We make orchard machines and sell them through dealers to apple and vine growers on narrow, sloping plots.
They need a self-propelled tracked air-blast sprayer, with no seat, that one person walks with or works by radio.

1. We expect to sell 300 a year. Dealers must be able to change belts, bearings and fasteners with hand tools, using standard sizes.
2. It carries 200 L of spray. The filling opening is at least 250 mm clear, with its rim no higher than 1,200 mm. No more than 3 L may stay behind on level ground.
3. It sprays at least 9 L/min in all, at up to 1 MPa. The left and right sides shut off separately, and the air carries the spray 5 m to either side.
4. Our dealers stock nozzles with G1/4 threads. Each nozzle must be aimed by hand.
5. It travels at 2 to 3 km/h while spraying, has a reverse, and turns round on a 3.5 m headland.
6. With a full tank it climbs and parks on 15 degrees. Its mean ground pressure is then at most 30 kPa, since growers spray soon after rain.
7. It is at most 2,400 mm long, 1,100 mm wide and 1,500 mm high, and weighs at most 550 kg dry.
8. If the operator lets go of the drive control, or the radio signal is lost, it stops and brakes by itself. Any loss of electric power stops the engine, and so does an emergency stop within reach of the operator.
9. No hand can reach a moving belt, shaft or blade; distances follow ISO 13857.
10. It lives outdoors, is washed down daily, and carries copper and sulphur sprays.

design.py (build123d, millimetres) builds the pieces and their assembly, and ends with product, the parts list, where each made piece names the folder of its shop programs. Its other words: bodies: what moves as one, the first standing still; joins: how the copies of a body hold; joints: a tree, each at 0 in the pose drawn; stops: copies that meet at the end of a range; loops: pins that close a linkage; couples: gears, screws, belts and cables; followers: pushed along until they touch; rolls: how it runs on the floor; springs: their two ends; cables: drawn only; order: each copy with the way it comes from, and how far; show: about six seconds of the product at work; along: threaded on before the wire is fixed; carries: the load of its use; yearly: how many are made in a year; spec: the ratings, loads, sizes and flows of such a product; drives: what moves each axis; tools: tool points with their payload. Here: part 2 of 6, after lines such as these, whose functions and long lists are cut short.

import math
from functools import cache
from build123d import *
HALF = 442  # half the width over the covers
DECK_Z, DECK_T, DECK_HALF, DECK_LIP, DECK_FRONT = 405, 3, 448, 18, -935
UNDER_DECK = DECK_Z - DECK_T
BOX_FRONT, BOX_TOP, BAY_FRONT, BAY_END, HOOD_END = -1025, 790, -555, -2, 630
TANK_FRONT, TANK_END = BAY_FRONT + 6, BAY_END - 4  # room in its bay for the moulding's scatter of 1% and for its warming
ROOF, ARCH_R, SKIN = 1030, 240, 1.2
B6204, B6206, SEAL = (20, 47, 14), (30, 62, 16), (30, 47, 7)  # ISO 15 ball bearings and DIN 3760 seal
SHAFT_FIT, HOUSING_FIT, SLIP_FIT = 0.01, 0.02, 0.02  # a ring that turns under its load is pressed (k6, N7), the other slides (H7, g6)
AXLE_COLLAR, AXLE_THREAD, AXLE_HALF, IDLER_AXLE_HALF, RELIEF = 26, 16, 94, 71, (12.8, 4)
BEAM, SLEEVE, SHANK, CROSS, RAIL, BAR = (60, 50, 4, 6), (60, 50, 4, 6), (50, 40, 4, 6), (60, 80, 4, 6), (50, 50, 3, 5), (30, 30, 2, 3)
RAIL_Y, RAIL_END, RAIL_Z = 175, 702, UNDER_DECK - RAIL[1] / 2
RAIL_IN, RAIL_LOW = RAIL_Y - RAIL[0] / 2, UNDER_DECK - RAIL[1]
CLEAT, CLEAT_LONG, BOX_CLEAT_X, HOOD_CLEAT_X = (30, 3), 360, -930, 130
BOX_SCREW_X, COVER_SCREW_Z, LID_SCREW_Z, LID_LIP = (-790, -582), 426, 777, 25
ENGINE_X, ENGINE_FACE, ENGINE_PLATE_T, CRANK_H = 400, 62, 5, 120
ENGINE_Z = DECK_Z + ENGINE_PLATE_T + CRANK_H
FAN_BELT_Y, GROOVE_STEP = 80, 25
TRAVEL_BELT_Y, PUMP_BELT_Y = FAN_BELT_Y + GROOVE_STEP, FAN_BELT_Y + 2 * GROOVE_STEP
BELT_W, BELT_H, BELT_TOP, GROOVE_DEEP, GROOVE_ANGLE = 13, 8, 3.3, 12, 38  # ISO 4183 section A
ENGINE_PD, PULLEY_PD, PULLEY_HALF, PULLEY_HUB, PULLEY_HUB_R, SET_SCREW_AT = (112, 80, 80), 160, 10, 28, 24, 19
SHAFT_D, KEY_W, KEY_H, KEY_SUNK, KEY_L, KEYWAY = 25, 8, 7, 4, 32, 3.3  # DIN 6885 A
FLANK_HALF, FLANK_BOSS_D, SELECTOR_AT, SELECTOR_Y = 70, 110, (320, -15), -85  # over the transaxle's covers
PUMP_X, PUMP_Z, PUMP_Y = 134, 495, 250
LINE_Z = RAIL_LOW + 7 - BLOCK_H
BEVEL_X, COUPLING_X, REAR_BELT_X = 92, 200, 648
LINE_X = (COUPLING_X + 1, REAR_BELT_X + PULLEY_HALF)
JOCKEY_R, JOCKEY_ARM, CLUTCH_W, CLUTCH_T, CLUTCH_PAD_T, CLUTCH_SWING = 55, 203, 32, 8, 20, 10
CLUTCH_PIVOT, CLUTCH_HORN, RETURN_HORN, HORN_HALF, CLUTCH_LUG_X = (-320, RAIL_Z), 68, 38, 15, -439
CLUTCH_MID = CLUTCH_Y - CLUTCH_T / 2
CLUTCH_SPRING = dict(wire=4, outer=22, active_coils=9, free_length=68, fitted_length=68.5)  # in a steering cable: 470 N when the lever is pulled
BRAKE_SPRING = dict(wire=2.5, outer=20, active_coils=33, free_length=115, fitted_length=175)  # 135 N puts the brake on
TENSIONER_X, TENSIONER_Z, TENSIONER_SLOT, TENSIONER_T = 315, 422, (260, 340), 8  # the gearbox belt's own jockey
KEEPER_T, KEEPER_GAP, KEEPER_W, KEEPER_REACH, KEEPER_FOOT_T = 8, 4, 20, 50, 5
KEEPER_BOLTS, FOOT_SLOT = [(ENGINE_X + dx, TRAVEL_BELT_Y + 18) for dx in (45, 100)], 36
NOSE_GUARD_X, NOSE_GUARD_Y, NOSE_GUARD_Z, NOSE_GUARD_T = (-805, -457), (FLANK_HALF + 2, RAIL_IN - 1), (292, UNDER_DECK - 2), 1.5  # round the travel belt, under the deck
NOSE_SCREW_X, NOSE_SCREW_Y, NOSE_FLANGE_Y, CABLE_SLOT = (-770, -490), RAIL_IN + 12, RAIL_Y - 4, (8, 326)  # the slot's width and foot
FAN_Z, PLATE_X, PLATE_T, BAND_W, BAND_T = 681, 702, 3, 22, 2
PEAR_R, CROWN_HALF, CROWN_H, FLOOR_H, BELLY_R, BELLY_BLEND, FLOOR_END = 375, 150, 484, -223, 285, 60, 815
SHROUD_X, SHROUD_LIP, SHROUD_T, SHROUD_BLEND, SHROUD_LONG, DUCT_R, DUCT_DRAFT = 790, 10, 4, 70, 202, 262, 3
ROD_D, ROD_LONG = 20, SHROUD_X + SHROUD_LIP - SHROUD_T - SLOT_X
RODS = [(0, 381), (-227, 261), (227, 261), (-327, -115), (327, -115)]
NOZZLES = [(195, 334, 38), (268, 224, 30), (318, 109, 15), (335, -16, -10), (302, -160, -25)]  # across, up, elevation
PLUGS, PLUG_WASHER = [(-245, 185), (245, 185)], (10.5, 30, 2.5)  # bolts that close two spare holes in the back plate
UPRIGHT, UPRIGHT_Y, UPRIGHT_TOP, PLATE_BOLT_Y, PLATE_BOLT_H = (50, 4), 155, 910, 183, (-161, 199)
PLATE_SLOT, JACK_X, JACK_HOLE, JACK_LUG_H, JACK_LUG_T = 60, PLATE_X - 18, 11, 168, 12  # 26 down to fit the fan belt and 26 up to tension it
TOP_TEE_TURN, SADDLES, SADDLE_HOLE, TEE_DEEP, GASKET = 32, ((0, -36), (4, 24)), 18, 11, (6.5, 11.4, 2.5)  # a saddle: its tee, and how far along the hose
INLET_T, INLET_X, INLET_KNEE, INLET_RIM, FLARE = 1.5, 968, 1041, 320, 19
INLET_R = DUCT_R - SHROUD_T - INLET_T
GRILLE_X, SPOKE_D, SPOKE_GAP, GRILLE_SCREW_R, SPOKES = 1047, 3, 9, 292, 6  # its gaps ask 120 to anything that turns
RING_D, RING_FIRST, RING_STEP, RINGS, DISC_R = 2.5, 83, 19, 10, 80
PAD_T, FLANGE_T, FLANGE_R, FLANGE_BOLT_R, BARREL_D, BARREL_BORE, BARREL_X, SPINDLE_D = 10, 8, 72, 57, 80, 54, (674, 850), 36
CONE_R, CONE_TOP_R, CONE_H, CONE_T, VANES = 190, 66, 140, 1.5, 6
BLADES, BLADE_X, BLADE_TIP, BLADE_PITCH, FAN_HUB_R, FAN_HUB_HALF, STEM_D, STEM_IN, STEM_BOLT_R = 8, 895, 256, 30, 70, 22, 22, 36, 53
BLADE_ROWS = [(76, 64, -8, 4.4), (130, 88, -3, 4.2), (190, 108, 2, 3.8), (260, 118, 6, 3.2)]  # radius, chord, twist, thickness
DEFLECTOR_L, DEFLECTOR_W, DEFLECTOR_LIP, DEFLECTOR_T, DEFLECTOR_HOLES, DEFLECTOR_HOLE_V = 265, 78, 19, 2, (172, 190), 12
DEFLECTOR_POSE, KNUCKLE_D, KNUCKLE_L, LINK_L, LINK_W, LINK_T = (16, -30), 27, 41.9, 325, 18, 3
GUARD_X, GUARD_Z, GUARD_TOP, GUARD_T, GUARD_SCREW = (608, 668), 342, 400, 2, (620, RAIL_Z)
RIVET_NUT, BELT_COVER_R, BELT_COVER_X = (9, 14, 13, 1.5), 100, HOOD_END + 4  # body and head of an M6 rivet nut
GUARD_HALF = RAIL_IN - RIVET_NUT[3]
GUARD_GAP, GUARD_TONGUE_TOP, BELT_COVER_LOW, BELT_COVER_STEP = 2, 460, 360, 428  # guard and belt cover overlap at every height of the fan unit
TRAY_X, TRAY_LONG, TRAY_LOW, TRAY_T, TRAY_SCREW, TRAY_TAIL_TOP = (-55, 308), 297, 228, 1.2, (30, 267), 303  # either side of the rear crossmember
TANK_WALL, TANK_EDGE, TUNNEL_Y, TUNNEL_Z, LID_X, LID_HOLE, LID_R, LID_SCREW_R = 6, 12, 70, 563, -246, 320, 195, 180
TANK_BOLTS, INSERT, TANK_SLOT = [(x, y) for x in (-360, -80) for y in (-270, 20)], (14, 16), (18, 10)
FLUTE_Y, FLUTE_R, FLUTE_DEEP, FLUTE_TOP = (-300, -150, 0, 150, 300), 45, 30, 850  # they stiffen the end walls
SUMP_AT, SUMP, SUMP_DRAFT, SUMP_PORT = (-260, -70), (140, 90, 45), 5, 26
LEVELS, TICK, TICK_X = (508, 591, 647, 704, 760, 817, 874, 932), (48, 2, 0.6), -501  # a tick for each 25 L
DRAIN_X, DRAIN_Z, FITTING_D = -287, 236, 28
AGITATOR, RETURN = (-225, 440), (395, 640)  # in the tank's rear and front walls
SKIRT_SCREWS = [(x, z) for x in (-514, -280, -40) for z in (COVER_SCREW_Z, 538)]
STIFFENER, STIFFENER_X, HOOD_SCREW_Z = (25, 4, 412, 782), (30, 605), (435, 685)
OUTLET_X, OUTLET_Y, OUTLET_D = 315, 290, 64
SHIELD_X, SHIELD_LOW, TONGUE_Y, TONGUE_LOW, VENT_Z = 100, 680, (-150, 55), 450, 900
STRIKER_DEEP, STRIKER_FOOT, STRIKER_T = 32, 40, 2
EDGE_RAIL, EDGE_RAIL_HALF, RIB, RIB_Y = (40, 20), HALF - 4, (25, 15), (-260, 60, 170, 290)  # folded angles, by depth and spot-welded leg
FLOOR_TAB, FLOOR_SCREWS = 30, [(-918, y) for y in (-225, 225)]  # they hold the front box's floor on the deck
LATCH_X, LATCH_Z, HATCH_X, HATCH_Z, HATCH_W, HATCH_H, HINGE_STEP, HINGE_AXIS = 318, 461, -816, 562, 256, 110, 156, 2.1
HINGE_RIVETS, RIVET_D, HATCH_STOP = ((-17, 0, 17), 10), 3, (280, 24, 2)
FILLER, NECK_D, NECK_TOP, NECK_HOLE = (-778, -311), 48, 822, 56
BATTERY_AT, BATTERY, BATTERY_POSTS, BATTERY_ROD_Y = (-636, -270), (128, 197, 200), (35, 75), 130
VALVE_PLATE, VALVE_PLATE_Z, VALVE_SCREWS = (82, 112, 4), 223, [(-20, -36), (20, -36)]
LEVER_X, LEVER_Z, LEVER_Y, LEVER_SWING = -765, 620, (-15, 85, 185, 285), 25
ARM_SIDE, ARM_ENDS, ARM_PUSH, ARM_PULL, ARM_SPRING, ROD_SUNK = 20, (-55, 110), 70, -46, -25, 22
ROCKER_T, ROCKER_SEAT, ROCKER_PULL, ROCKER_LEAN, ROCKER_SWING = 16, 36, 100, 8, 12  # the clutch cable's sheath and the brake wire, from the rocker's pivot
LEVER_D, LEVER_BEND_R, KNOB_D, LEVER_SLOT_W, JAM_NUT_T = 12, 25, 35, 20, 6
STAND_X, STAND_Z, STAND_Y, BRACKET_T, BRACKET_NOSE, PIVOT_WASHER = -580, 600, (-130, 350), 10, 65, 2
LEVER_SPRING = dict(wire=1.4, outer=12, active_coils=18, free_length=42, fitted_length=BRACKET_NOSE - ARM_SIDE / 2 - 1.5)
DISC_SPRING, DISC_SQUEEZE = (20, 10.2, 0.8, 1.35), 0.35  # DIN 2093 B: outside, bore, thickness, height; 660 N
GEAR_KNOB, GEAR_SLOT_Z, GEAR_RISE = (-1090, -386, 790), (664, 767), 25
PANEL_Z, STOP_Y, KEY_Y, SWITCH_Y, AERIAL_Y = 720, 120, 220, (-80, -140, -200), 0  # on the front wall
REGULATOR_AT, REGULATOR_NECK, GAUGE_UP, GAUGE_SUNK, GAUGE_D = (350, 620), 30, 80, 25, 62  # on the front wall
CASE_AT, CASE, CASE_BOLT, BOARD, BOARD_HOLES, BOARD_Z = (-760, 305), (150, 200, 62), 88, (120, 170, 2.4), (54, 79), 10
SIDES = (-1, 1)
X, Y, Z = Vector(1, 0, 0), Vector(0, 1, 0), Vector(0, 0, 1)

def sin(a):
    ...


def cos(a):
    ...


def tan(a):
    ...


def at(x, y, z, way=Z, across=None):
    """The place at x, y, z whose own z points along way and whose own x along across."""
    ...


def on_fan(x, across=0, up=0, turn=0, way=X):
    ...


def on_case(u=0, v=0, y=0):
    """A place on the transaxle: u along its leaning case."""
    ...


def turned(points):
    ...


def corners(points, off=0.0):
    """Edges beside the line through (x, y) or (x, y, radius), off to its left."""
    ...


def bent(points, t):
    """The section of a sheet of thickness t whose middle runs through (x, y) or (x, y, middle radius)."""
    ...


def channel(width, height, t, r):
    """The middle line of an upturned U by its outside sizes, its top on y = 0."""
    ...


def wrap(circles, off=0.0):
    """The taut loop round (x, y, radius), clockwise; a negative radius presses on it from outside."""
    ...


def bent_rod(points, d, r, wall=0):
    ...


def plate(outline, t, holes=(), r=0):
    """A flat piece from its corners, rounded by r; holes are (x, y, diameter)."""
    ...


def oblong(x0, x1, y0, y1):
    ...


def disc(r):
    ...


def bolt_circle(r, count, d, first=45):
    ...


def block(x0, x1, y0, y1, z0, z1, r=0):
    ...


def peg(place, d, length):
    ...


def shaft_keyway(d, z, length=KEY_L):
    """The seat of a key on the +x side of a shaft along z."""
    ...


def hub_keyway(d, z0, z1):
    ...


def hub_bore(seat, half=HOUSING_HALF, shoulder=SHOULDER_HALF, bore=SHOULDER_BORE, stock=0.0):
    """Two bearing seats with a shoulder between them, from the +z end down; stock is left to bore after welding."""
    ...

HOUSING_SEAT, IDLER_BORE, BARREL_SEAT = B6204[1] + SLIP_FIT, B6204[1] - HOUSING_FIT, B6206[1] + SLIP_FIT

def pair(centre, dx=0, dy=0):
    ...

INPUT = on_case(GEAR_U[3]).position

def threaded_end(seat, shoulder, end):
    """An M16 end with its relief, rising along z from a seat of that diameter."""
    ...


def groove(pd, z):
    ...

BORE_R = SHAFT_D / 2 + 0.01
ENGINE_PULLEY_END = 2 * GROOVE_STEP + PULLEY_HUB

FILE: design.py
ENGINE_PULLEY = [(BORE_R, -PULLEY_HALF, 0.8), (ENGINE_PD[0] / 2 + BELT_TOP, -PULLEY_HALF, 0.8), *groove(ENGINE_PD[0], 0), (ENGINE_PD[0] / 2 + BELT_TOP, PULLEY_HALF, 0.8),
                 (ENGINE_PD[1] / 2 + BELT_TOP, PULLEY_HALF), *groove(ENGINE_PD[1], GROOVE_STEP), *groove(ENGINE_PD[2], 2 * GROOVE_STEP),
                 (ENGINE_PD[2] / 2 + BELT_TOP, 2 * GROOVE_STEP + PULLEY_HALF, 0.8), (PULLEY_HUB_R, 2 * GROOVE_STEP + PULLEY_HALF), (PULLEY_HUB_R, ENGINE_PULLEY_END, 0.8), (BORE_R, ENGINE_PULLEY_END, 0.8)]
PULLEY_R = PULLEY_PD / 2 + BELT_TOP
PULLEY = [(BORE_R, -PULLEY_HALF, 0.8), (PULLEY_R, -PULLEY_HALF, 0.8), *groove(PULLEY_PD, 0), (PULLEY_R, PULLEY_HALF, 0.8), (PULLEY_HUB_R, PULLEY_HALF), (PULLEY_HUB_R, PULLEY_HUB, 0.8), (BORE_R, PULLEY_HUB, 0.8)]


def pulley_hollow():
    """The cast recess on the hub's side of the web."""
    with BuildPart(mode=Mode.PRIVATE) as hollow:
        with BuildSketch(Plane.XZ) as section:
            Polygon((29, -2), (65, -2), (66, PULLEY_HALF + 3), (28, PULLEY_HALF + 3), align=None)
            fillet(section.vertices().group_by(Axis.Y)[0], 4)
        revolve(axis=Axis.Z)
    return hollow.part


def keyed(profile, screw_z):
    with BuildPart() as part:
        add(turned(profile))
        add([hub_keyway(SHAFT_D, profile[0][1], profile[-1][1]), peg(at(0, 0, screw_z, Y), 8, PULLEY_HUB_R + 1)], mode=Mode.SUBTRACT)
    return part.part


def make_engine_pulley():
    return keyed(ENGINE_PULLEY, 2 * GROOVE_STEP + SET_SCREW_AT)


def make_pulley():
    with BuildPart() as pulley:
        add(keyed(PULLEY, SET_SCREW_AT))
        add(pulley_hollow(), mode=Mode.SUBTRACT)
    return pulley.part


JOCKEY_IN = (CLUTCH_PIVOT[0] - JOCKEY_ARM * cos(CLUTCH_SWING), CLUTCH_PIVOT[1] + JOCKEY_ARM * sin(CLUTCH_SWING))
TRAVEL_LOOP = [(INPUT.X, INPUT.Z, PULLEY_PD / 2), (ENGINE_X, ENGINE_Z, ENGINE_PD[1] / 2), (*JOCKEY_IN, -JOCKEY_R - BELT_TOP)]
PUMP_LOOP = [(PUMP_X, PUMP_Z, PULLEY_PD / 2), (ENGINE_X, ENGINE_Z, ENGINE_PD[2] / 2)]
BEVEL_LOOP = [(BEVEL_X, LINE_Z, PULLEY_PD / 2), (ENGINE_X, ENGINE_Z, ENGINE_PD[0] / 2), (TENSIONER_X, TENSIONER_Z, -JOCKEY_R - BELT_TOP)]
FAN_LOOP = [(0, LINE_Z, PULLEY_PD / 2), (0, FAN_Z, PULLEY_PD / 2)]


def v_belt(circles):
    """It keeps one section all round, though its flanks close up as it bends round a small pulley"""
    line = wrap(circles)
    run = line.edges().filter_by(GeomType.LINE)[0]
    out = Z.cross(run % 0.5)
    low = BELT_W / 2 - BELT_H * tan(GROOVE_ANGLE / 2)
    with BuildPart() as belt:
        with BuildSketch(Plane(run @ 0, x_dir=out, z_dir=run % 0.5)):
            Polygon((BELT_TOP, -BELT_W / 2), (BELT_TOP, BELT_W / 2), (BELT_TOP - BELT_H, low), (BELT_TOP - BELT_H, -low), align=None)
        sweep(path=line)
    return belt.part


LINE_LONG = LINE_X[1] - LINE_X[0]
LINE_KEYS = (KEY_L / 2 + 3, LINE_LONG - KEY_L / 2 - 3)
LINE = [(0, 0), (SHAFT_D / 2, 0, 1), (SHAFT_D / 2, LINE_LONG, 1), (0, LINE_LONG)]


def make_long_shaft():
    with BuildPart() as shaft:
        add(turned(LINE))
        add([shaft_keyway(SHAFT_D, z) for z in LINE_KEYS], mode=Mode.SUBTRACT)
    return shaft.part


def make_clutch_arm():
    """Carries the jockey. The clutch wire pulls its horn forward, and a light spring draws it back."""
    with BuildPart() as arm:
        with BuildSketch():
            SlotCenterPoint((-JOCKEY_ARM / 2, 0), (0, 0), CLUTCH_W)
            SlotCenterPoint((0, -CLUTCH_HORN / 2), (0, 0), 2 * HORN_HALF)
            for x, y, d in ((0, 0, 12.05), (-JOCKEY_ARM, 0, 10.2), (8 - HORN_HALF, -CLUTCH_HORN, 6), (HORN_HALF - 8, -RETURN_HORN, 6)):
                with Locations((x, y)):
                    Circle(d / 2, mode=Mode.SUBTRACT)
        extrude(amount=CLUTCH_T)
    return arm.part


def coil(wire, outer, fitted_length, **_):
    with BuildPart() as spring:
        with BuildSketch():
            Circle(outer / 2)
            Circle(outer / 2 - wire, mode=Mode.SUBTRACT)
        extrude(amount=fitted_length)
    return spring.part


def make_clutch_spring():
    return coil(**CLUTCH_SPRING)


def make_brake_spring():
    return coil(**BRAKE_SPRING)


def make_lever_spring():
    return coil(**LEVER_SPRING)


def make_belt_keeper():
    """Holds the slack travel belt in a loop round the engine pulley, so that it stands clear of its groove."""
    inner = ENGINE_PD[1] / 2 + BELT_TOP + KEEPER_GAP
    outer, low = inner + KEEPER_W, DECK_Z + KEEPER_FOOT_T - ENGINE_Z
    with BuildPart() as keeper:
        with BuildSketch():
            Circle(outer)
            Polygon(*oblong(-KEEPER_REACH, 0, -outer, outer), align=None)
            Polygon((30, low), (100, low), (outer - 3, 0), (30, 0), align=None)
            Circle(inner, mode=Mode.SUBTRACT)
            Polygon(*oblong(-outer, 0, -inner, inner), align=None, mode=Mode.SUBTRACT)
        extrude(amount=KEEPER_T)
    return keeper.part


def make_keeper_foot():
    """Its slots let the keeper follow the engine."""
    with BuildPart() as foot:
        add(plate(oblong(22, 124, -10, 32), KEEPER_FOOT_T, r=4))
        with BuildSketch():
            with Locations(*[(x - ENGINE_X, y - TRAVEL_BELT_Y) for x, y in KEEPER_BOLTS]):
                SlotOverall(FOOT_SLOT - 2, 8.6)
        extrude(amount=KEEPER_FOOT_T, mode=Mode.SUBTRACT)
    return foot.part


# ---------------------------------------------------------------- fan unit
def shoulder_point(inset=0.0):
    """Where the pear's straight flank leaves its round cheek."""
    a = math.degrees(math.atan2(CROWN_H, CROWN_HALF) - math.acos(PEAR_R / math.hypot(CROWN_HALF, CROWN_H)))
    return a, Vector(cos(a), sin(a)) * (PEAR_R - inset)


def flank_line(inset):
    """Corners of the housing's rim from the floor on the right over the crown to the floor on the left."""
    r, (a, _) = PEAR_R - inset, shoulder_point()
    b = math.degrees(math.asin(FLOOR_H / r))
    top = CROWN_H - inset
    right = [(r * cos(b), FLOOR_H), (r / cos((a - b) / 2) * cos((a + b) / 2), r / cos((a - b) / 2) * sin((a + b) / 2), r), ((r - top * sin(a)) / cos(a), top, 8 - inset)]
    return right + [(-p[0], *p[1:]) for p in right[::-1]]


def floor_line(drop, half):
    """Corners of the floor, drop below its upper face: flat at the sides, round under the duct."""
    a = math.degrees(math.acos((BELLY_BLEND - FLOOR_H) / (BELLY_R + BELLY_BLEND)))
    r, level = BELLY_R + drop, FLOOR_H - drop
    side = [(-half, level), (-(r + level * cos(a)) / sin(a), level, BELLY_BLEND - drop)]
    return side + [(0, -r / cos(a), r)] + [(-p[0], *p[1:]) for p in side[::-1]]


def pear(inset=0.0):
    rim = flank_line(0)
    face = Face(Wire(corners(rim) + corners(floor_line(0, rim[0][0]))))
    face = face.fillet_2d(8, face.vertices().filter_by(lambda v: abs(abs(v.X) - rim[0][0]) < 0.01 and v.Y < 0))
    face = Face(face.outer_wire().offset_2d(-inset)) if inset else face
    return face if face.normal_at().Z > 0 else -face


NOZZLE_AT = [(s * y, z, 90 - s * (90 - up)) for s in SIDES for y, z, up in NOZZLES]
PLATE_BOLTS = [(s * PLATE_BOLT_Y, h) for s in SIDES for h in PLATE_BOLT_H]
TEE_TURNS = [90 - math.copysign(90 - TOP_TEE_TURN, y) if n % len(NOZZLES) == 0 else math.degrees(math.atan2(z, y)) for n, (y, z, _) in enumerate(NOZZLE_AT)]
NOZZLE_TEES = [on_fan(PLATE_X, y, z, turn) for (y, z, _), turn in zip(NOZZLE_AT, TEE_TURNS)]
SADDLE_AT = [NOZZLE_TEES[first + n] * Pos(0, s * along) for s, first in zip(SIDES, (0, len(NOZZLES))) for n, along in SADDLES]
SADDLE_SCREWS = [(p * Pos(s * SADDLE_HOLE, 0)).position for p in SADDLE_AT for s in SIDES]


def make_back_plate():
    holes = [(0, 0, BARREL_D + 2)] + [(*p, 9) for p in RODS] + [(*p, 11) for p in PLUGS] + [(y, z, 13.5) for y, z, _ in NOZZLE_AT] + [(p.Y, p.Z - FAN_Z, 5.5) for p in SADDLE_SCREWS]
    with BuildPart() as back:
        add(plate(pear(), PLATE_T, holes))
        with BuildSketch():  # the unit is raised in these slots to tension its belt
            with Locations(*PLATE_BOLTS):
                SlotOverall(PLATE_SLOT, 8.6, rotation=90)
        extrude(amount=PLATE_T, mode=Mode.SUBTRACT)
    return back.part


def make_jack_lug():
    return plate(oblong(-14, PLATE_X - JACK_X, -30, 30), JACK_LUG_T, [(0, 0, 10)], 3)


BAND_LINE, FLOOR_LINE = flank_line(BAND_T / 2), floor_line(PLATE_T / 2, flank_line(0)[0][0] + 4)


def make_rim_band():
    return plate(bent(BAND_LINE, BAND_T), BAND_W)


def make_fan_floor():
    return plate(bent(FLOOR_LINE, PLATE_T), FLOOR_END - PLATE_X)


def shroud_body(inset, top, foot=0.0):
    """The shroud filled solid from foot to top: its outside, or with its wall as inset its inside."""
    face, r = SHROUD_LIP - inset, SHROUD_BLEND + inset
    duct = lambda z: DUCT_R - inset + (SHROUD_LONG - z) * tan(DUCT_DRAFT)
    lip = Solid.extrude_taper(pear(inset).moved(Pos(0, 0, -8)), Z * (SHROUD_BLEND + 10), 1.5)
    with BuildPart() as body:
        with BuildSketch(Plane.XZ):
            with BuildLine():
                add(corners([(2 * PEAR_R, face), (duct(face), face, r), (duct(top), top)]))
                Polyline((duct(top), top), (0, top), (0, foot), (2 * PEAR_R, foot), (2 * PEAR_R, face))
            make_face()
        revolve(axis=Axis.Z)
        add(block(-3 * PEAR_R, 3 * PEAR_R, -3 * PEAR_R, 3 * PEAR_R, foot, SHROUD_BLEND) - lip, mode=Mode.SUBTRACT)
        sides = body.faces().filter_by(lambda f: abs(f.bounding_box().min.Z - foot) < 0.01 and f.bounding_box().size.Z > 1)
        fillet(sides.edges().filter_by(lambda e: e.bounding_box().min.Z > face - 0.01), SHROUD_T + 2.5 - inset)
    return body.part


def make_shroud():
    outside, inside = shroud_body(0, SHROUD_LONG), shroud_body(SHROUD_T, SHROUD_LONG + 1, -1)
    with BuildPart() as shroud:
        add(outside)
        add(inside, mode=Mode.SUBTRACT)
        with Locations(*RODS):
            Hole(4.5)
    return shroud.part


def spacer_profile(d, length, thread, deep):
    return [(thread / 2, 0), (d / 2, 0, 0.5), (d / 2, length, 0.5), (thread / 2, length), (thread / 2, length - deep), (0, length - deep), (0, deep), (thread / 2, deep)]


ROD_TAP = 20
SPACER_ROD = spacer_profile(ROD_D, ROD_LONG, 8, ROD_TAP)


def make_spacer_rod():
    return turned(SPACER_ROD)


def flare_x(r):
    """The inlet's visible face at radius r."""
    return INLET_KNEE + INLET_T / 2 / cos(FLARE) + (r - INLET_R - INLET_T / 2) * tan(FLARE)


INLET = [(INLET_R - 7, 0), (INLET_R + INLET_T / 2, 0, 4), (INLET_R + INLET_T / 2, INLET_KNEE - INLET_X, 8), (INLET_RIM, INLET_KNEE - INLET_X + (INLET_RIM - INLET_R - INLET_T / 2) * tan(FLARE))]


def on_flare(k, lift=0.0):
    """The place of a grille screw, square to the flare, in the inlet's own frame."""
    return Rot(0, 0, 90 + k * 360 / SPOKES) * Pos(GRILLE_SCREW_R, 0, flare_x(GRILLE_SCREW_R) - INLET_X) * Rot(0, -FLARE, 0) * Pos(0, 0, lift)


def spun(points, t):
    with BuildPart() as part:
        with BuildSketch(Plane.XZ):
            add(bent(points, t))
        revolve(axis=Axis.Z)
    return part.part


def make_inlet():
    with BuildPart() as inlet:
        add(spun(INLET, INLET_T))
        add([peg(on_flare(k, -4), 5.5, 6) for k in range(SPOKES)], mode=Mode.SUBTRACT)
    return inlet.part


SPOKE_EYE = on_flare(0, SPOKE_D / 2).position
SPOKE_HOME, SPOKE_BEND_R = DISC_R - 12, 6
SPOKE_KNEE = SPOKE_EYE.Y - (SPOKE_EYE.Z + INLET_X - GRILLE_X) / tan(FLARE)


def spoke_path():
    """A hairpin, its eye round the screw; it lies along x."""
    half, way = SPOKE_GAP / 2, Vector(cos(FLARE), 0, sin(FLARE))
    eye = Vector(SPOKE_EYE.Y, 0, SPOKE_EYE.Z + INLET_X - GRILLE_X)
    with BuildLine(mode=Mode.PRIVATE) as path:
        for s in SIDES:
            FilletPolyline((SPOKE_HOME, s * half, 0), (SPOKE_KNEE, s * half, 0), eye + Y * s * half, radius=SPOKE_BEND_R)
        ThreePointArc(eye - Y * half, eye + way * half, eye + Y * half)
    return path.wire()


def make_spoke():
    with BuildPart() as spoke:
        with BuildSketch(Plane((SPOKE_HOME, -SPOKE_GAP / 2, 0), z_dir=X)):
            Circle(SPOKE_D / 2)
        sweep(path=spoke_path())
    return spoke.part


def ring_radius(k):
    return RING_FIRST + (k - 1) * RING_STEP


def make_grille_ring(k):
    with BuildPart() as ring:
        Torus(ring_radius(k), RING_D / 2)
    return ring.part


def make_grille_disc():
    """Closed, to keep fingers from the shaft's end."""
    return plate(disc(DISC_R), 2)


CONE = [(BARREL_D / 2 + 1, CONE_T / 2), (CONE_TOP_R, CONE_T / 2, 8), (CONE_R, CONE_H - CONE_T / 2, 30), (CONE_R + 22, CONE_H - CONE_T / 2)]


def make_air_cone():
    return spun(CONE, CONE_T)


def make_guide_vane():
    slope = (CONE_R - CONE_TOP_R) / (CONE_H - CONE_T)
    edge = lambda z: CONE_TOP_R + (z - CONE_T / 2) * slope + CONE_T / 2 * math.hypot(1, slope) + 0.1
    return plate([(edge(10), 10), (INLET_R - 16, 10), (INLET_R - 16, 60), (edge(60), 60)], 2)


def make_spindle_pad():
    return plate(disc(FLANGE_R + 6), PAD_T, [(0, 0, BARREL_D + 0.4), *bolt_circle(FLANGE_BOLT_R, 4, 8)])


def make_spindle_flange():
    return plate(disc(FLANGE_R), FLANGE_T, [(0, 0, BARREL_D + 0.4), *bolt_circle(FLANGE_BOLT_R, 4, 9)])


BARREL_MID, BARREL_HALF = sum(BARREL_X) / 2, (BARREL_X[1] - BARREL_X[0]) / 2
FAN_SHOULDER, FAN_SEAT = BARREL_HALF - 2 - B6206[2], B6206[0] + SHAFT_FIT
BARREL = [(BARREL_D / 2, -BARREL_HALF, 1), (BARREL_D / 2, BARREL_HALF, 1), *hub_bore(BARREL_SEAT, BARREL_HALF, FAN_SHOULDER, BARREL_BORE)]
FAN_RING_END, HUB_BACK = FAN_SHOULDER + B6206[2], BLADE_X + FAN_HUB_HALF - BARREL_MID
SPINDLE_FRONT, PULLEY_STOP = REAR_BELT_X - PULLEY_HALF - BARREL_MID, 1 - FAN_RING_END
SPINDLE = [(0, SPINDLE_FRONT), (SHAFT_D / 2, SPINDLE_FRONT, 1), (SHAFT_D / 2, PULLEY_STOP), (FAN_SEAT / 2, PULLEY_STOP, 0.8), (FAN_SEAT / 2, -FAN_SHOULDER), (SPINDLE_D / 2, -FAN_SHOULDER), (SPINDLE_D / 2, FAN_SHOULDER),
           (FAN_SEAT / 2, FAN_SHOULDER), (FAN_SEAT / 2, FAN_RING_END - 1, 0.8), (SHAFT_D / 2, FAN_RING_END - 1), *threaded_end(SHAFT_D, HUB_BACK - 3, HUB_BACK + 29)]
SPINDLE_KEYS = (SPINDLE_FRONT + KEY_L / 2 + 3, BLADE_X - 10 - BARREL_MID)


def make_spindle_barrel():
    return turned(BARREL)


def make_fan_spindle():
    with BuildPart() as spindle:
        add(turned(SPINDLE))
        add([shaft_keyway(SHAFT_D, z) for z in SPINDLE_KEYS], mode=Mode.SUBTRACT)
    return spindle.part


HUB_NOSE = BARREL_MID + FAN_RING_END - BLADE_X
HUB_BOSS_R = B6206[1] / 2 - 1  # fills the barrel's mouth, and keeps spray off the bearing
FAN_HUB = [(BORE_R, HUB_NOSE, 0.8), (19, HUB_NOSE), (19, HUB_NOSE + 0.5), (HUB_BOSS_R, HUB_NOSE + 0.5, 0.5), (HUB_BOSS_R, -FAN_HUB_HALF), (FAN_HUB_R, -FAN_HUB_HALF, 2), (FAN_HUB_R, FAN_HUB_HALF, 4), (BORE_R, FAN_HUB_HALF, 0.8)]
BLADE_TURNS = [k * 360 / BLADES for k in range(BLADES)]


def make_fan_hub():
    r = STEM_D / 2 + 0.1
    socket = turned([(0, STEM_IN - r * tan(31)), (r, STEM_IN), (r, FAN_HUB_R + 1), (0, FAN_HUB_R + 1)])
    with BuildPart() as hub:
        add(turned(FAN_HUB))
        add(hub_keyway(SHAFT_D, HUB_NOSE, FAN_HUB_HALF), mode=Mode.SUBTRACT)
        add([Rot(0, 0, a) * at(0, 0, 0, X) * socket for a in BLADE_TURNS], mode=Mode.SUBTRACT)
        with PolarLocations(STEM_BOLT_R, BLADES):
            Hole(3.3)
    return hub.part


def blade_section(radius, chord, twist, thick, reach=0.0):
    """A cambered section; with reach, all that lies under its mean line."""
    half, sag, edge = chord / 2, -0.06 * chord, 1.2
    place = Plane.YZ.offset(radius) * Rot(0, 0, twist)
    if reach:
        line = [Edge.make_three_point_arc((-half, sag), (0, 0), (half, sag))]
        turns = [(half, sag), (reach, sag), (reach, -reach), (-reach, -reach), (-reach, sag), (-half, sag)]
        return place * Wire(line + [Edge.make_line(a, b) for a, b in zip(turns, turns[1:])])
    arcs = [Edge.make_three_point_arc((-s * half, sag + s * edge), (0, s * thick / 2), (s * half, sag + s * edge)) for s in SIDES]
    return place * Wire([arcs[0], Edge.make_line(arcs[0] @ 1, arcs[1] @ 0), arcs[1], Edge.make_line(arcs[1] @ 1, arcs[0] @ 0)])


def stem_core():
    root = BLADE_ROWS[0][0]
    return turned([(0, STEM_IN), (STEM_D / 2 - 3, STEM_IN), (STEM_D / 2 - 3.5, root + 3), (1, root + 37), (0, root + 37)]).rotate(Axis.Y, 90)


def blade_as_moulded():
    with BuildPart() as blade:
        add(Solid.make_loft([blade_section(*row) for row in BLADE_ROWS]))
        Cylinder(BLADE_TIP, 200, mode=Mode.INTERSECT)
        root = BLADE_ROWS[0][0]
        add(turned([(0, STEM_IN), (STEM_D / 2, STEM_IN, 1), (STEM_D / 2, root + 3), (1.6, root + 45), (0, root + 45)]).rotate(Axis.Y, 90))
        add(stem_core(), mode=Mode.SUBTRACT)
    return blade.part


def make_fan_blade():
    with BuildPart() as blade:
        add(blade_as_moulded())
        add(peg(Rot(BLADE_PITCH, 0, 0) * Pos(STEM_BOLT_R, 0, -20), 6.1, 40), mode=Mode.SUBTRACT)  # the bolt sets the pitch
    return blade.part


DEFLECTOR_LINE = [(x, y + DEFLECTOR_T / 2, *r) for x, y, *r in channel(DEFLECTOR_W, DEFLECTOR_LIP + 1, DEFLECTOR_T, DEFLECTOR_T)]


def make_deflector():
    """A shallow channel: z runs out from the pivot, x along it, and the lips point to -y."""
    root, half = KNUCKLE_D / 2, DEFLECTOR_W / 2
    with BuildPart() as vane:
        with BuildSketch(Plane.XY.offset(root)):
            add(bent(DEFLECTOR_LINE, DEFLECTOR_T))
        extrude(amount=DEFLECTOR_L - root)
        add([block(-half, 8 - half, -30, 2, 0, 60), block(half - 8, half, -30, 2, 0, 60), block(-1, half, -30, 2, 0, root + 4)], mode=Mode.SUBTRACT)
        add([peg(at(-DEFLECTOR_W, -DEFLECTOR_HOLE_V, u, X), 5.5, 2 * DEFLECTOR_W) for u in DEFLECTOR_HOLES], mode=Mode.SUBTRACT)
    return vane.part

KNUCKLE = [(ROD_D / 2 + 0.15, 0, 0.3), (KNUCKLE_D / 2, 0, 0.3), (KNUCKLE_D / 2, KNUCKLE_L, 0.3), (ROD_D / 2 + 0.15, KNUCKLE_L, 0.3)]


def make_knuckle():
    return turned(KNUCKLE)


def make_slotted_link():
    with BuildPart() as link:
        with BuildSketch():
            RectangleRounded(LINK_L, LINK_W, 7)
            SlotOverall(LINK_L - 14, 6, mode=Mode.SUBTRACT)
        extrude(amount=LINK_T)
    return link.part


def guard_line(r):
    return [(-r, GUARD_TOP - GUARD_Z), (-r, -r, r), (r, -r, r), (r, GUARD_TOP - GUARD_Z)]


def make_guard_band():
    with BuildPart() as band:
        add(plate(bent(guard_line(GUARD_HALF - GUARD_T / 2), GUARD_T), GUARD_X[1] - GUARD_X[0] - GUARD_T))
        add(peg(at(-RAIL_IN, GUARD_SCREW[1] - GUARD_Z, GUARD_SCREW[0] - GUARD_X[0], X), 6.6, 2 * RAIL_IN), mode=Mode.SUBTRACT)
    return band.part


TONGUE_H = GUARD_TONGUE_TOP - GUARD_Z - GUARD_T / 2
FACE_LINE = [(-GUARD_HALF, GUARD_T / 2), (TONGUE_H, GUARD_T / 2, 1.5 * GUARD_T), (TONGUE_H, PLATE_X - GUARD_GAP - GUARD_X[1] + GUARD_T)]


def make_guard_face():
    """Its tongue rises inside the belt cover and turns back to the back plate"""
    line, half = guard_line(GUARD_HALF - 0.5), BELT_COVER_R - GUARD_T / 2 - GUARD_GAP
    with BuildPart() as face:
        with BuildSketch(Plane.YZ):
            add(bent(FACE_LINE, GUARD_T))
        extrude(amount=GUARD_HALF, both=True)
        with BuildSketch():
            add(Face(Wire(corners(line) + [Edge.make_line(line[-1], line[0])])))
            Polygon(*oblong(-half, half, 0, TONGUE_H + GUARD_T), align=None)
        extrude(amount=PLATE_X - GUARD_X[0], both=True, mode=Mode.INTERSECT)
    return face.part


TRAY_TOP, TRAY_HALF = RAIL_LOW - RIVET_NUT[3], RAIL_IN - 3
TRAY_SIDE = [(RAIL_Y + 18, TRAY_TOP - TRAY_T / 2), (TRAY_HALF, TRAY_TOP - TRAY_T / 2, 1.5 * TRAY_T), (TRAY_HALF, TRAY_LOW + TRAY_T / 2, 1.5 * TRAY_T)]
TRAY_LINE = [(-y, *more) for y, *more in TRAY_SIDE] + TRAY_SIDE[::-1]


def make_belly_tray():
    """Two of them shut in the fan's drive under the deck, and keep grass out of it."""
    with BuildPart() as tray:
        with BuildSketch(Plane.YZ):
            add(bent(TRAY_LINE, TRAY_T))
        extrude(amount=TRAY_LONG, dir=X)
        add([peg(at(x, s * RAIL_Y, TRAY_TOP, -Z), 7, TRAY_T) for x in TRAY_SCREW for s in SIDES], mode=Mode.SUBTRACT)
        add([peg(at(x, s * 100, TRAY_LOW), 8, TRAY_T) for x in TRAY_SCREW for s in SIDES], mode=Mode.SUBTRACT)  # drains
    return tray.part


def make_tray_end():
    return plate(oblong(-TRAY_HALF - TRAY_T / 2, TRAY_HALF + TRAY_T / 2, TRAY_LOW, UNDER_DECK - 3), TRAY_T, r=2)


def make_tray_tail():
    """Closes the step between the square tray and the round guard."""
    with BuildPart() as tail:
        with BuildSketch():
            with Locations((0, GUARD_Z)):
                Circle(GUARD_HALF)
            Polygon(*oblong(-RAIL_IN, RAIL_IN, TRAY_TAIL_TOP, GUARD_Z + RAIL_IN), align=None, mode=Mode.SUBTRACT)
            Polygon(*oblong(-TRAY_HALF - TRAY_T / 2, TRAY_HALF + TRAY_T / 2, TRAY_LOW, TRAY_TAIL_TOP), align=None)
        extrude(amount=TRAY_T)
    return tail.part


NOSE_IN, NOSE_OUT, NOSE_LOW = NOSE_GUARD_Y[0] + NOSE_GUARD_T / 2, NOSE_GUARD_Y[1] - NOSE_GUARD_T / 2, NOSE_GUARD_Z[0] + NOSE_GUARD_T / 2
NOSE_LINE = [(NOSE_FLANGE_Y, TRAY_TOP - NOSE_GUARD_T / 2), *[(*p, 1.5 * NOSE_GUARD_T) for p in ((NOSE_OUT, TRAY_TOP - NOSE_GUARD_T / 2), (NOSE_OUT, NOSE_LOW), (NOSE_IN, NOSE_LOW))], (NOSE_IN, NOSE_GUARD_Z[1])]


def make_nose_guard():
    """A trough under the travel belt, its pulley and its jockey. It draws off forward; its inner wall reaches back to lie against the clutch lug."""
    front, back = NOSE_GUARD_X
    end = CLUTCH_LUG_X + 3
    with BuildPart() as guard:
        with BuildSketch(Plane.YZ.offset(front)):
            add(bent(NOSE_LINE, NOSE_GUARD_T))
        extrude(amount=end - front, dir=X)
        add([block(back, end, 0, RAIL_Y, 0, NOSE_LOW + 8), block(back, end, NOSE_IN + 8, RAIL_Y, 0, UNDER_DECK)], mode=Mode.SUBTRACT)  # clear of crossmember and post
        add([peg(at(x, NOSE_SCREW_Y, TRAY_TOP, -Z), 7, NOSE_GUARD_T) for x in NOSE_SCREW_X], mode=Mode.SUBTRACT)
        add([peg(at(x, TRAVEL_BELT_Y, NOSE_GUARD_Z[0]), 8, NOSE_GUARD_T) for x in NOSE_SCREW_X], mode=Mode.SUBTRACT)  # drains
    return guard.part


def make_nose_guard_end():
    """The clutch cable passes through its slot."""
    wide, foot = CABLE_SLOT
    with BuildPart() as end:
        add(plate(oblong(*NOSE_GUARD_Y, *NOSE_GUARD_Z), NOSE_GUARD_T, r=3))
        with BuildSketch():
            with Locations((CLUTCH_MID, NOSE_GUARD_Z[1])):
                SlotOverall(2 * (NOSE_GUARD_Z[1] - foot), wide, rotation=90)
        extrude(amount=NOSE_GUARD_T, mode=Mode.SUBTRACT)
    return end.part


BELT_COVER_LINE = [(-BELT_COVER_R, BELT_COVER_LOW - FAN_Z), (-BELT_COVER_R, BELT_COVER_R, BELT_COVER_R), (BELT_COVER_R, BELT_COVER_R, BELT_COVER_R), (BELT_COVER_R, BELT_COVER_LOW - FAN_Z)]


def make_belt_cover():
    """Shuts in the fan's belt and upper pulley, between back plate and hood. Its legs dip into the lower guard."""
    deep, leg = PLATE_X - BELT_COVER_X, GUARD_X[1] - GUARD_T - GUARD_GAP - BELT_COVER_X
    with BuildPart() as cover:
        add(plate(bent(BELT_COVER_LINE, GUARD_T), deep))
        add(block(-RAIL_IN, RAIL_IN, BELT_COVER_LOW - FAN_Z, BELT_COVER_STEP - FAN_Z, leg, deep), mode=Mode.SUBTRACT)
    return cover.part


# ---------------------------------------------------------------- tank and covers
def arch_line(inset, low=DECK_Z):
    return [(inset - HALF, low), (inset - HALF, ROOF - inset, ARCH_R - inset), (HALF - inset, ROOF - inset, ARCH_R - inset), (HALF - inset, low)]


def insert_room(grow=0.0):
    """A domed insert, or grown by the wall that closes over it."""
    r, high = INSERT[0] / 2 + grow, INSERT[1]
    with BuildPart(mode=Mode.PRIVATE) as room:
        with BuildSketch(Plane.XZ):
            with BuildLine():
                Polyline((0, high + r), (0, 0), (r, 0), (r, high))
                RadiusArc((r, high), (0, high + r), -r)
            make_face()
        revolve(axis=Axis.Z)
    return room.part


FLUTES = [at(x + s * (FLUTE_R - FLUTE_DEEP), y, FLUTE_TOP, Z, X * s) for x, s in zip((TANK_FRONT, TANK_END), SIDES) for y in FLUTE_Y]


def flute(r):
    """Runs from under the floor up to its domed end."""
    low = DECK_Z - FLUTE_TOP - 20
    with BuildPart(mode=Mode.PRIVATE) as hollow:
        with BuildSketch(Plane.XZ):
            with BuildLine():
                Polyline((0, r), (0, low), (r, low), (r, 0))
                RadiusArc((r, 0), (0, r), -r)
            make_face()
        revolve(axis=Axis.Z)
    return hollow.part


def tank_body(inset=0.0):
    r, y, floor, roof = TANK_EDGE + 1 - inset, TUNNEL_Y - inset, DECK_Z + inset, TUNNEL_Z + inset
    arch, (long, wide, deep) = arch_line(inset), SUMP
    line = [(0, floor), (inset - HALF, floor, r), arch[1], arch[2], (HALF - inset, roof, r), (y, roof, 10 + inset), (y, floor, r), (0, floor)]
    with BuildPart() as body:
        with BuildSketch(Plane.YZ.offset(TANK_FRONT + inset)):
            add(Face(Wire(corners(line))))
        extrude(amount=TANK_END - TANK_FRONT - 2 * inset, dir=X)
        add([place * flute(FLUTE_R + inset) for place in FLUTES], mode=Mode.SUBTRACT)
        ends = body.edges().filter_by(lambda e: min(e.bounding_box().max.X - TANK_FRONT, TANK_END - e.bounding_box().min.X) < FLUTE_DEEP + inset + 1)
        fillet([e for e in ends if e.geom_type != GeomType.CIRCLE or abs(e.center().Z - FLUTE_TOP) > 0.1], TANK_EDGE - inset)
        with BuildSketch(Plane.XY.offset(floor)):
            with Locations(SUMP_AT):
                RectangleRounded(long - 2 * inset, wide - 2 * inset, 35 - inset)
        extrude(amount=-deep, taper=SUMP_DRAFT)
        fillet(body.edges().group_by(Axis.Z)[0], TANK_EDGE - inset)
        fillet(body.faces().filter_by(Plane.XY).sort_by(Axis.Z)[1].inner_wires().edges(), 4 + inset)
        add([insert_room(inset).moved(Pos(*p, DECK_Z)) for p in TANK_BOLTS], mode=Mode.SUBTRACT)
        if inset:
            fillet([e for e in body.edges().filter_by(GeomType.CIRCLE) if abs(e.radius - INSERT[0] / 2 - inset) < 0.01 and abs(e.center().Z - floor) < 0.01], 2.5)
        else:
            add([level_tick(z) for z in LEVELS], mode=Mode.SUBTRACT)
    return body.part


def on_arch(x, lean):
    """The place on the right shoulder of tank or hood whose z stands square to it, leaning so far from upright; a negative lean is on the left."""
    way = Vector(0, sin(lean), cos(lean))
    return at(*(Vector(x, math.copysign(HALF - ARCH_R, lean), ROOF - ARCH_R) + way * ARCH_R), way)


def level_tick(z):
    long, wide, deep = TICK
    over = z - ROOF + ARCH_R
    place = on_arch(TICK_X, -math.degrees(math.acos(over / ARCH_R))) if over > 0 else at(TICK_X, -HALF, z, -Y)
    return place * block(-long / 2, long / 2, -wide / 2, wide / 2, -deep, 1)


LID_SCREWS = [(LID_X + x, y) for x, y, _ in bolt_circle(LID_SCREW_R, 6, 0, 30)]
FITTINGS = [*[at(*p, DECK_Z - SUMP[2], -Z) for p in pair(SUMP_AT, dx=SUMP_PORT)], at(TANK_FRONT, *RETURN, -X)]  # drain, suction, return
AGITATOR_AT = at(TANK_END, *AGITATOR, X)


def make_tank():
    with BuildPart() as tank:
        add(tank_body())
        add(tank_body(TANK_WALL), mode=Mode.SUBTRACT)
        cuts = [(at(LID_X, 0, ROOF), LID_HOLE), *[(at(*p, ROOF), 5.5) for p in LID_SCREWS], *[(p, FITTING_D) for p in (*FITTINGS, AGITATOR_AT)]]
        add([peg(place * Pos(0, 0, -TANK_WALL - 1), d, TANK_WALL + 2) for place, d in cuts], mode=Mode.SUBTRACT)
    return tank.part


def make_hood():
    with BuildPart() as hood:
        with BuildSketch(Plane.YZ):
            add(bent(arch_line(SKIN / 2), SKIN))
        extrude(amount=HOOD_END, dir=X)
        lean = math.degrees(math.asin((OUTLET_Y - HALF + ARCH_R) / ARCH_R))
        add(peg(on_arch(OUTLET_X, lean) * Pos(0, 0, -10), OUTLET_D, 20), mode=Mode.SUBTRACT)  # for the tail pipe
        add([peg(at(x, -HALF, z, Y), 4.5, 2 * HALF) for x in STIFFENER_X for z in HOOD_SCREW_Z], mode=Mode.SUBTRACT)
    return hood.part


def make_hood_stiffener():
    width, t, low, high = STIFFENER
    return plate(oblong(-width / 2, width / 2, low, high), t, [(0, z, 4) for z in HOOD_SCREW_Z], 3)


def bulkhead(low):
    line = arch_line(SKIN, low)
    return plate(Face(Wire(corners(line) + [Edge.make_line(line[-1], line[0])])), SKIN)


def make_hood_wall():
    with BuildPart() as wall:
        add(bulkhead(DECK_Z))
        with BuildSketch():  # the engine's cooling air leaves here
            with Locations((0, VENT_Z)):
                with GridLocations(116, 16, 3, 13):
                    SlotOverall(106, 11)
        extrude(amount=SKIN, mode=Mode.SUBTRACT)
    return wall.part


def make_heat_shield():
    """Stands between silencer and tank, and stiffens the hood's open end. Its tongue screens the cylinder."""
    with BuildPart() as shield:
        add(bulkhead(SHIELD_LOW))
        add(plate(oblong(*TONGUE_Y, TONGUE_LOW, SHIELD_LOW + 20), SKIN, r=10))
    return shield.part


STRIKER_LINE = [(TONGUE_Y[0], TONGUE_LOW + STRIKER_T / 2), (TONGUE_Y[0] + STRIKER_FOOT, TONGUE_LOW + STRIKER_T / 2, 1.5 * STRIKER_T), (TONGUE_Y[0] + STRIKER_FOOT, ROOF - 6)]


def make_striker():
    """A rib down the heat shield, from its top to the tongue's tip; its foot presses the hood switch."""
    with BuildPart() as striker:
        with BuildSketch(Plane.YZ):
            add(bent(STRIKER_LINE, STRIKER_T))
        extrude(amount=STRIKER_DEEP, dir=X)
    return striker.part


def angle_line(deep, leg):
    """The middle line of a folded angle whose leg lies on a wall at x = 0."""
    return [(SKIN / 2, -leg), (SKIN / 2, -SKIN / 2, 1.5 * SKIN), (deep, -SKIN / 2)]


def make_edge_rail():
    """One stiffens the front wall's top edge, the other the heat shield's lower edge."""
    return plate(bent(angle_line(*EDGE_RAIL), SKIN), 2 * EDGE_RAIL_HALF)


def make_wall_rib():
    """Stands behind the front wall from floor to edge rail; two of them flank the stop button."""
    high = BOX_TOP - DECK_Z - 3 * SKIN
    with BuildPart() as rib:
        add(plate(bent(angle_line(*RIB), SKIN), high))
        add(block(0, 3 * SKIN, -RIB[1], 0, high - EDGE_RAIL[1], high), mode=Mode.SUBTRACT)  # clears the rail's leg
    return rib.part


def make_box_floor():
    """Closes the front box ahead of the deck, and holds its wall's lower edge."""
    with BuildPart() as floor:
        add(plate(oblong(BOX_FRONT + SKIN, BOX_CLEAT_X - 2, SKIN - HALF, HALF - SKIN), SKIN, r=2))
        with BuildSketch():
            with Locations(*[(x - 8, y) for x, y in FLOOR_SCREWS]):
                RectangleRounded(FLOOR_TAB + 10, FLOOR_TAB, 4)
        extrude(amount=SKIN)
        with Locations(*FLOOR_SCREWS):
            Hole(3.1)
    return floor.part


def make_skirt():
    return plate(oblong(BAY_FRONT, BAY_END, DECK_Z, TUNNEL_Z - 1), SKIN, [(x, z, 5.5) for x, z in SKIRT_SCREWS], 2)


BOX_END, LID_END = BAY_FRONT - 1, STAND_X + BAR[0] / 2
BOX_LINE = [(BOX_END, SKIN / 2 - HALF), (BOX_FRONT + SKIN / 2, SKIN / 2 - HALF, 2), (BOX_FRONT + SKIN / 2, HALF - SKIN / 2, 2), (BOX_END, HALF - SKIN / 2)]
LID_LINE = channel(2 * (HALF - SKIN), LID_LIP, SKIN, SKIN)
GEAR_SLOT_W = LEVER_D + 6
HINGES = [at(HATCH_X + s * HINGE_STEP / 2, -HALF, HATCH_Z + HATCH_H / 2 + 0.75, -Y) for s in SIDES]
BOX_RIVETS, HATCH_RIVETS = [[p * Pos(x, s * HINGE_RIVETS[1], 1) for p in HINGES for x in HINGE_RIVETS[0]] for s in (1, -1)]


def make_front_box():
    with BuildPart() as box:
        with BuildSketch(Plane.XY.offset(DECK_Z)):
            add(bent(BOX_LINE, SKIN))
        extrude(amount=BOX_TOP - SKIN - DECK_Z, dir=Z)
        with BuildSketch(Plane.XZ.offset(HALF)):
            with Locations((HATCH_X, HATCH_Z)):
                RectangleRounded(HATCH_W + 3, HATCH_H + 3, 3)
        extrude(amount=-SKIN, mode=Mode.SUBTRACT)
        add([peg(at(x, -HALF, z, Y), 5.5, 2 * HALF) for x in BOX_SCREW_X for z in (COVER_SCREW_Z, LID_SCREW_Z)], mode=Mode.SUBTRACT)
        add([peg(p * Pos(0, 0, -3), RIVET_D + 0.1, 3) for p in BOX_RIVETS], mode=Mode.SUBTRACT)
        with BuildSketch(Plane.YZ.offset(BOX_FRONT)):
            with Locations((GEAR_KNOB[1], sum(GEAR_SLOT_Z) / 2)):
                SlotOverall(GEAR_SLOT_Z[1] - GEAR_SLOT_Z[0], GEAR_SLOT_W, rotation=90)
            with Locations(*[(y, PANEL_Z) for y in (STOP_Y, KEY_Y, *SWITCH_Y, AERIAL_Y)]):
                Circle(22.3 / 2)  # IEC 60947-5-1 panel holes
            with Locations(REGULATOR_AT):
                Circle(REGULATOR_NECK / 2 + 0.25)
                with Locations((0, GAUGE_UP)):
                    Circle(GAUGE_D / 2 + 1)
        extrude(amount=SKIN, mode=Mode.SUBTRACT)
    return box.part


def make_box_lid():
    """The levers' slots end their swing, and are open behind: the lid lifts over the filler neck and draws off forward."""
    end = LEVER_X - math.ceil((BOX_TOP - LEVER_Z) * tan(LEVER_SWING) + LEVER_D / 2 / cos(LEVER_SWING))
    with BuildPart() as lid:
        with BuildSketch(Plane.YZ.offset(BOX_FRONT)):
            add(bent(LID_LINE, SKIN))
        extrude(amount=LID_END - BOX_FRONT, dir=X)
        with BuildSketch():
            with Locations(*[(LID_END, y) for y in LEVER_Y]):
                SlotOverall(2 * (LID_END - end), LEVER_SLOT_W)
            with Locations(FILLER):
                Circle(NECK_HOLE / 2)
            with Locations(*pair((BOX_FRONT, 0), dy=HALF)):
                Rectangle(12, 12)  # the lips stop short of the box's corners
        extrude(amount=-LID_LIP, mode=Mode.SUBTRACT)
        add([peg(at(x, -HALF, LID_SCREW_Z - BOX_TOP, Y), 6.2, 2 * HALF) for x in BOX_SCREW_X], mode=Mode.SUBTRACT)
    return lid.part


def make_hatch():
    holes = [(p.position.X - HATCH_X, p.position.Z - HATCH_Z, RIVET_D + 0.1) for p in HATCH_RIVETS]
    return plate(oblong(-HATCH_W / 2, HATCH_W / 2, -HATCH_H / 2, HATCH_H / 2), SKIN, holes, 2)


def make_hatch_stop():
    """Lies behind the opening's lower edge; the latch draws the hatch onto it."""
    w, h, t = HATCH_STOP
    return plate(oblong(-w / 2, w / 2, -h / 2, h / 2), t, r=4)


def make_valve_plate():
    w, h, t = VALVE_PLATE
    return plate(oblong(-w / 2, w / 2, -h / 2, h / 2), t, [(0, DRAIN_Z - VALVE_PLATE_Z, 27), *[(*p, 5.5) for p in VALVE_SCREWS]], 2)


SILENCER_OUT = Vector(OUTLET_X, 50, 770)
TAIL_PIPE = [SILENCER_OUT - Y * 30, Vector(OUTLET_X, OUTLET_Y, SILENCER_OUT.Z), Vector(OUTLET_X, OUTLET_Y, ROOF + 5)]
TAIL_D, TAIL_BEND, TAIL_WALL = 32, 90, 2


def make_tail_pipe():
    return bent_rod(TAIL_PIPE, TAIL_D, TAIL_BEND, TAIL_WALL)


# ---------------------------------------------------------------- controls
def make_lever_arm():
    with BuildPart() as arm:
        with BuildSketch(Plane.XY.offset(ARM_ENDS[0])):
            Rectangle(ARM_SIDE, ARM_SIDE)
        extrude(amount=ARM_ENDS[1] - ARM_ENDS[0])
        add([peg(at(0, -ARM_SIDE, z, Y), d, 2 * ARM_SIDE) for z, d in ((0, 10.05), (ARM_SPRING, 6), (ARM_PULL, 6))], mode=Mode.SUBTRACT)
        with Locations((0, 0, ARM_ENDS[1])):
            Hole(LEVER_D / 2, ROD_SUNK + 6)
    return arm.part


def make_brake_rocker():
    """The clutch cable's sheath thrusts on it, and its tip pulls the brake wire."""
    with BuildPart() as rocker:
        with BuildSketch(Plane.XY.offset(-10)):
            Rectangle(ROCKER_T, ARM_SIDE)
        extrude(amount=ROCKER_PULL + 20)
        add([peg(at(0, -ARM_SIDE, z, Y), d, 2 * ARM_SIDE) for z, d in ((0, 10.05), (ROCKER_PULL, 6))], mode=Mode.SUBTRACT)
        add(peg(at(-ROCKER_T, 0, ROCKER_SEAT, X), 8, 2 * ROCKER_T), mode=Mode.SUBTRACT)
    return rocker.part


STEERING_ROD = [(0, 0, 0), (0, 0, 260)]
THROTTLE_ROD = [(0, 0, 0), (0, 0, 135), (-24, 0, 230)]
GRIP_ROD = [(0, 0, 0), (0, 0, 152), (0, 120, 152)]
SELECTOR = on_case(*SELECTOR_AT, SELECTOR_Y).position
GEAR_KNEE_X = -965
GEAR_ROD = [SELECTOR + X * 8, Vector(GEAR_KNEE_X, SELECTOR_Y, SELECTOR.Z), Vector(GEAR_KNEE_X, GEAR_KNOB[1], GEAR_KNOB[2] - (GEAR_KNEE_X - GEAR_KNOB[0]) * tan(GEAR_RISE)), Vector(GEAR_KNOB)]


def make_steering_rod():
    return plate(disc(LEVER_D / 2), STEERING_ROD[1][2])


def make_throttle_rod():
    return bent_rod(THROTTLE_ROD, LEVER_D, LEVER_BEND_R)


def make_clutch_rod():
    return bent_rod(GRIP_ROD, LEVER_D, LEVER_BEND_R)


def make_gear_lever():
    return bent_rod(GEAR_ROD, LEVER_D, LEVER_BEND_R)


def make_battery_bar():
    return plate(oblong(-13, 13, -BATTERY_ROD_Y - 12, BATTERY_ROD_Y + 12), 5, [(0, s * BATTERY_ROD_Y, 6.6) for s in SIDES], 3)


BOARD_SCREWS = [(sx * BOARD_HOLES[0], sy * BOARD_HOLES[1]) for sx in SIDES for sy in SIDES]


def make_relay_board():
    w, h, t = BOARD
    return plate(oblong(-w / 2, w / 2, -h / 2, h / 2), t, [(*p, 3.2) for p in BOARD_SCREWS])


# ---------------------------------------------------------------- standard parts
PITCH = {3: 0.5, 4: 0.7, 5: 0.8, 6: 1, 8: 1.25, 10: 1.5, 12: 1.75, 16: 2}
HEXAGON = {5: (8, 3.5, 4.7, 6.2), 6: (10, 4, 5.2, 7), 8: (13, 5.3, 6.8, 9.2), 10: (16, 6.4, 8.4, 11.4), 12: (18, 7.5, 10.8, 14), 16: (24, 10, 14.8, 19.6)}  # flats, head, nut, locknut
BUTTON = {3: (5.7, 1.65, 2), 4: (7.6, 2.2, 2.5), 5: (9.5, 2.75, 3), 6: (10.5, 3.3, 4), 8: (14, 4.4, 5)}  # head, height, key
SHOULDER = {6: (5, 9.5, 10, 4.5), 10: (8, 13, 16, 7), 12: (10, 16, 18, 9)}  # thread, its length, head, height
HEAVY_WASHER = (17, 45, 6)  # DIN 6340
WASHER = {6: (6.4, 12, 1.6), 8: (8.4, 16, 1.6), 10: (10.5, 20, 2)}


def hexagon(flats, z0, z1):
    with BuildPart(mode=Mode.PRIVATE) as part:
        with BuildSketch(Plane.XY.offset(z0)):
            RegularPolygon(flats / 2, 6, major_radius=False)
        extrude(amount=z1 - z0)
    return part.part


def rounds(*steps):
    """A round piece from (diameter, from, to) steps along z."""
    return turned([(0, steps[0][1])] + [(d / 2, z) for d, z0, z1 in steps for z in (z0, z1)] + [(0, steps[-1][2])])


def built(more, less=()):
    with BuildPart() as part:
        add(list(more))
        if less:
            add(list(less), mode=Mode.SUBTRACT)
    return part.part


def ring(bore, outside, width, z=0):
    return turned([(bore / 2, z), (outside / 2, z), (outside / 2, z + width), (bore / 2, z + width)])


@cache
def make_bolt(d, length):
    return built([hexagon(HEXAGON[d][0], 0, HEXAGON[d][1]), rounds((d, -length, 0))])


@cache
def make_button_screw(d, length):
    head, high, key = BUTTON[d]
    body = turned([(0, -length), (d / 2, -length), (d / 2, 0), (head / 2, 0), (head / 2, 0.15 * high), (0.43 * head, 0.55 * high), (0.25 * head + 0.3, high), (0, high)])
    return built([body], [hexagon(key, 0.3 * high, high)])


@cache
def make_nut(d, lock=False):
    flats, _, high, locked = HEXAGON[d]
    return built([hexagon(flats, 0, high)] + [rounds((0.9 * flats, high, locked))] * lock, [rounds((d, -1, locked))])


@cache
def make_washer(d):
    return ring(*WASHER[d])


@cache
def make_shoulder_screw(d, length):
    thread, long, head, high = SHOULDER[d]
    return built([rounds((thread, -long, 0), (d - 0.02, 0, length), (head, length, length + high))], [hexagon(d / 2, length + high / 2, length + high)])


def make_key(length=KEY_L):
    return built([shaft_keyway(2 * KEY_SUNK, 0, length).rotate(Axis.Y, -90)], [block(-length, length, -KEY_W, KEY_W, KEY_H, 2 * KEY_H)])


def make_weld_nut():
    return built([block(-4.5, 4.5, -4.5, 4.5, 0, 4.2)], [rounds((5, 0, 4.2))])


def make_rivet_nut():
    """Drawn before its neck is folded"""
    d, length, head, high = RIVET_NUT
    return built([rounds((d, -length, 0), (head, 0, high))], [rounds((6, -length, -7.5), (7.2, -7.5, high))])


def make_grommet(hole, bore, t):
    """Its lower lip is a cone, which leads it into the hole."""
    r = hole / 2
    return turned([(bore / 2, -t - 3), (r - 1, -t - 3), (r + 1.5, -t), (r, -t), (r, 0), (r + 2.5, 0), (r + 2.5, 3), (bore / 2, 3)])


def make_rivet(grip):
    head = turned([(0, 0), (2.6, 0), (2.2, 0.9), (1.2, 1.55), (0, 1.8)])
    return built([head, rounds((RIVET_D, -grip, 0)), head.moved(at(0, 0, -grip, -Z))])


def make_disc_spring():
    outside, bore, t, high = DISC_SPRING
    return turned([(outside / 2, 0), (outside / 2, t), (bore / 2, high), (bore / 2, high - t)])


def make_nut_cap():
    flats, _, high, _ = HEXAGON[AXLE_THREAD]
    cap = turned([(0, 0), (19, 0), (18, 24.5, 2.5), (4, 24.5), (4, 27, 1), (0, 27)])
    return built([cap], [hexagon(flats - 0.06, 0, high + 0.5), rounds((22.5, 0, 23))])


def make_hose_saddle():
    """Its feet lie on z = 0, and the hose runs along y."""
    half = [(SADDLE_HOLE + 7, -0.5), (8, -0.5, 1.5), (8, -21, 8)]
    strap = plate(bent([(-x, *more) for x, *more in half] + half[::-1], 1), 12).moved(at(0, 6, 0, -Y))
    return built([strap], [peg(at(s * SADDLE_HOLE, 0, -1), 5.5, 1) for s in SIDES])


def make_thin_nut(d, high):
    return built([hexagon(HEXAGON[d][0], 0, high)], [rounds((d, 0, high))])


def make_cable_adjuster():
    """A hollow screw whose socket takes the cable's sheath."""
    return built([rounds((8, -10, 20)), hexagon(10, 20, 30)], [rounds((5.4, -10, 30))])


def make_cable_eye():
    """Swaged on a steering wire; its shank slides in the adjuster, and the spring hooks into its eye."""
    return built([block(-7, 7, -2.6, 2.6, 0, 14, 1.5), rounds((5.2, 12, 58))], [peg(at(0, -3, 6, Y), 6, 6)])
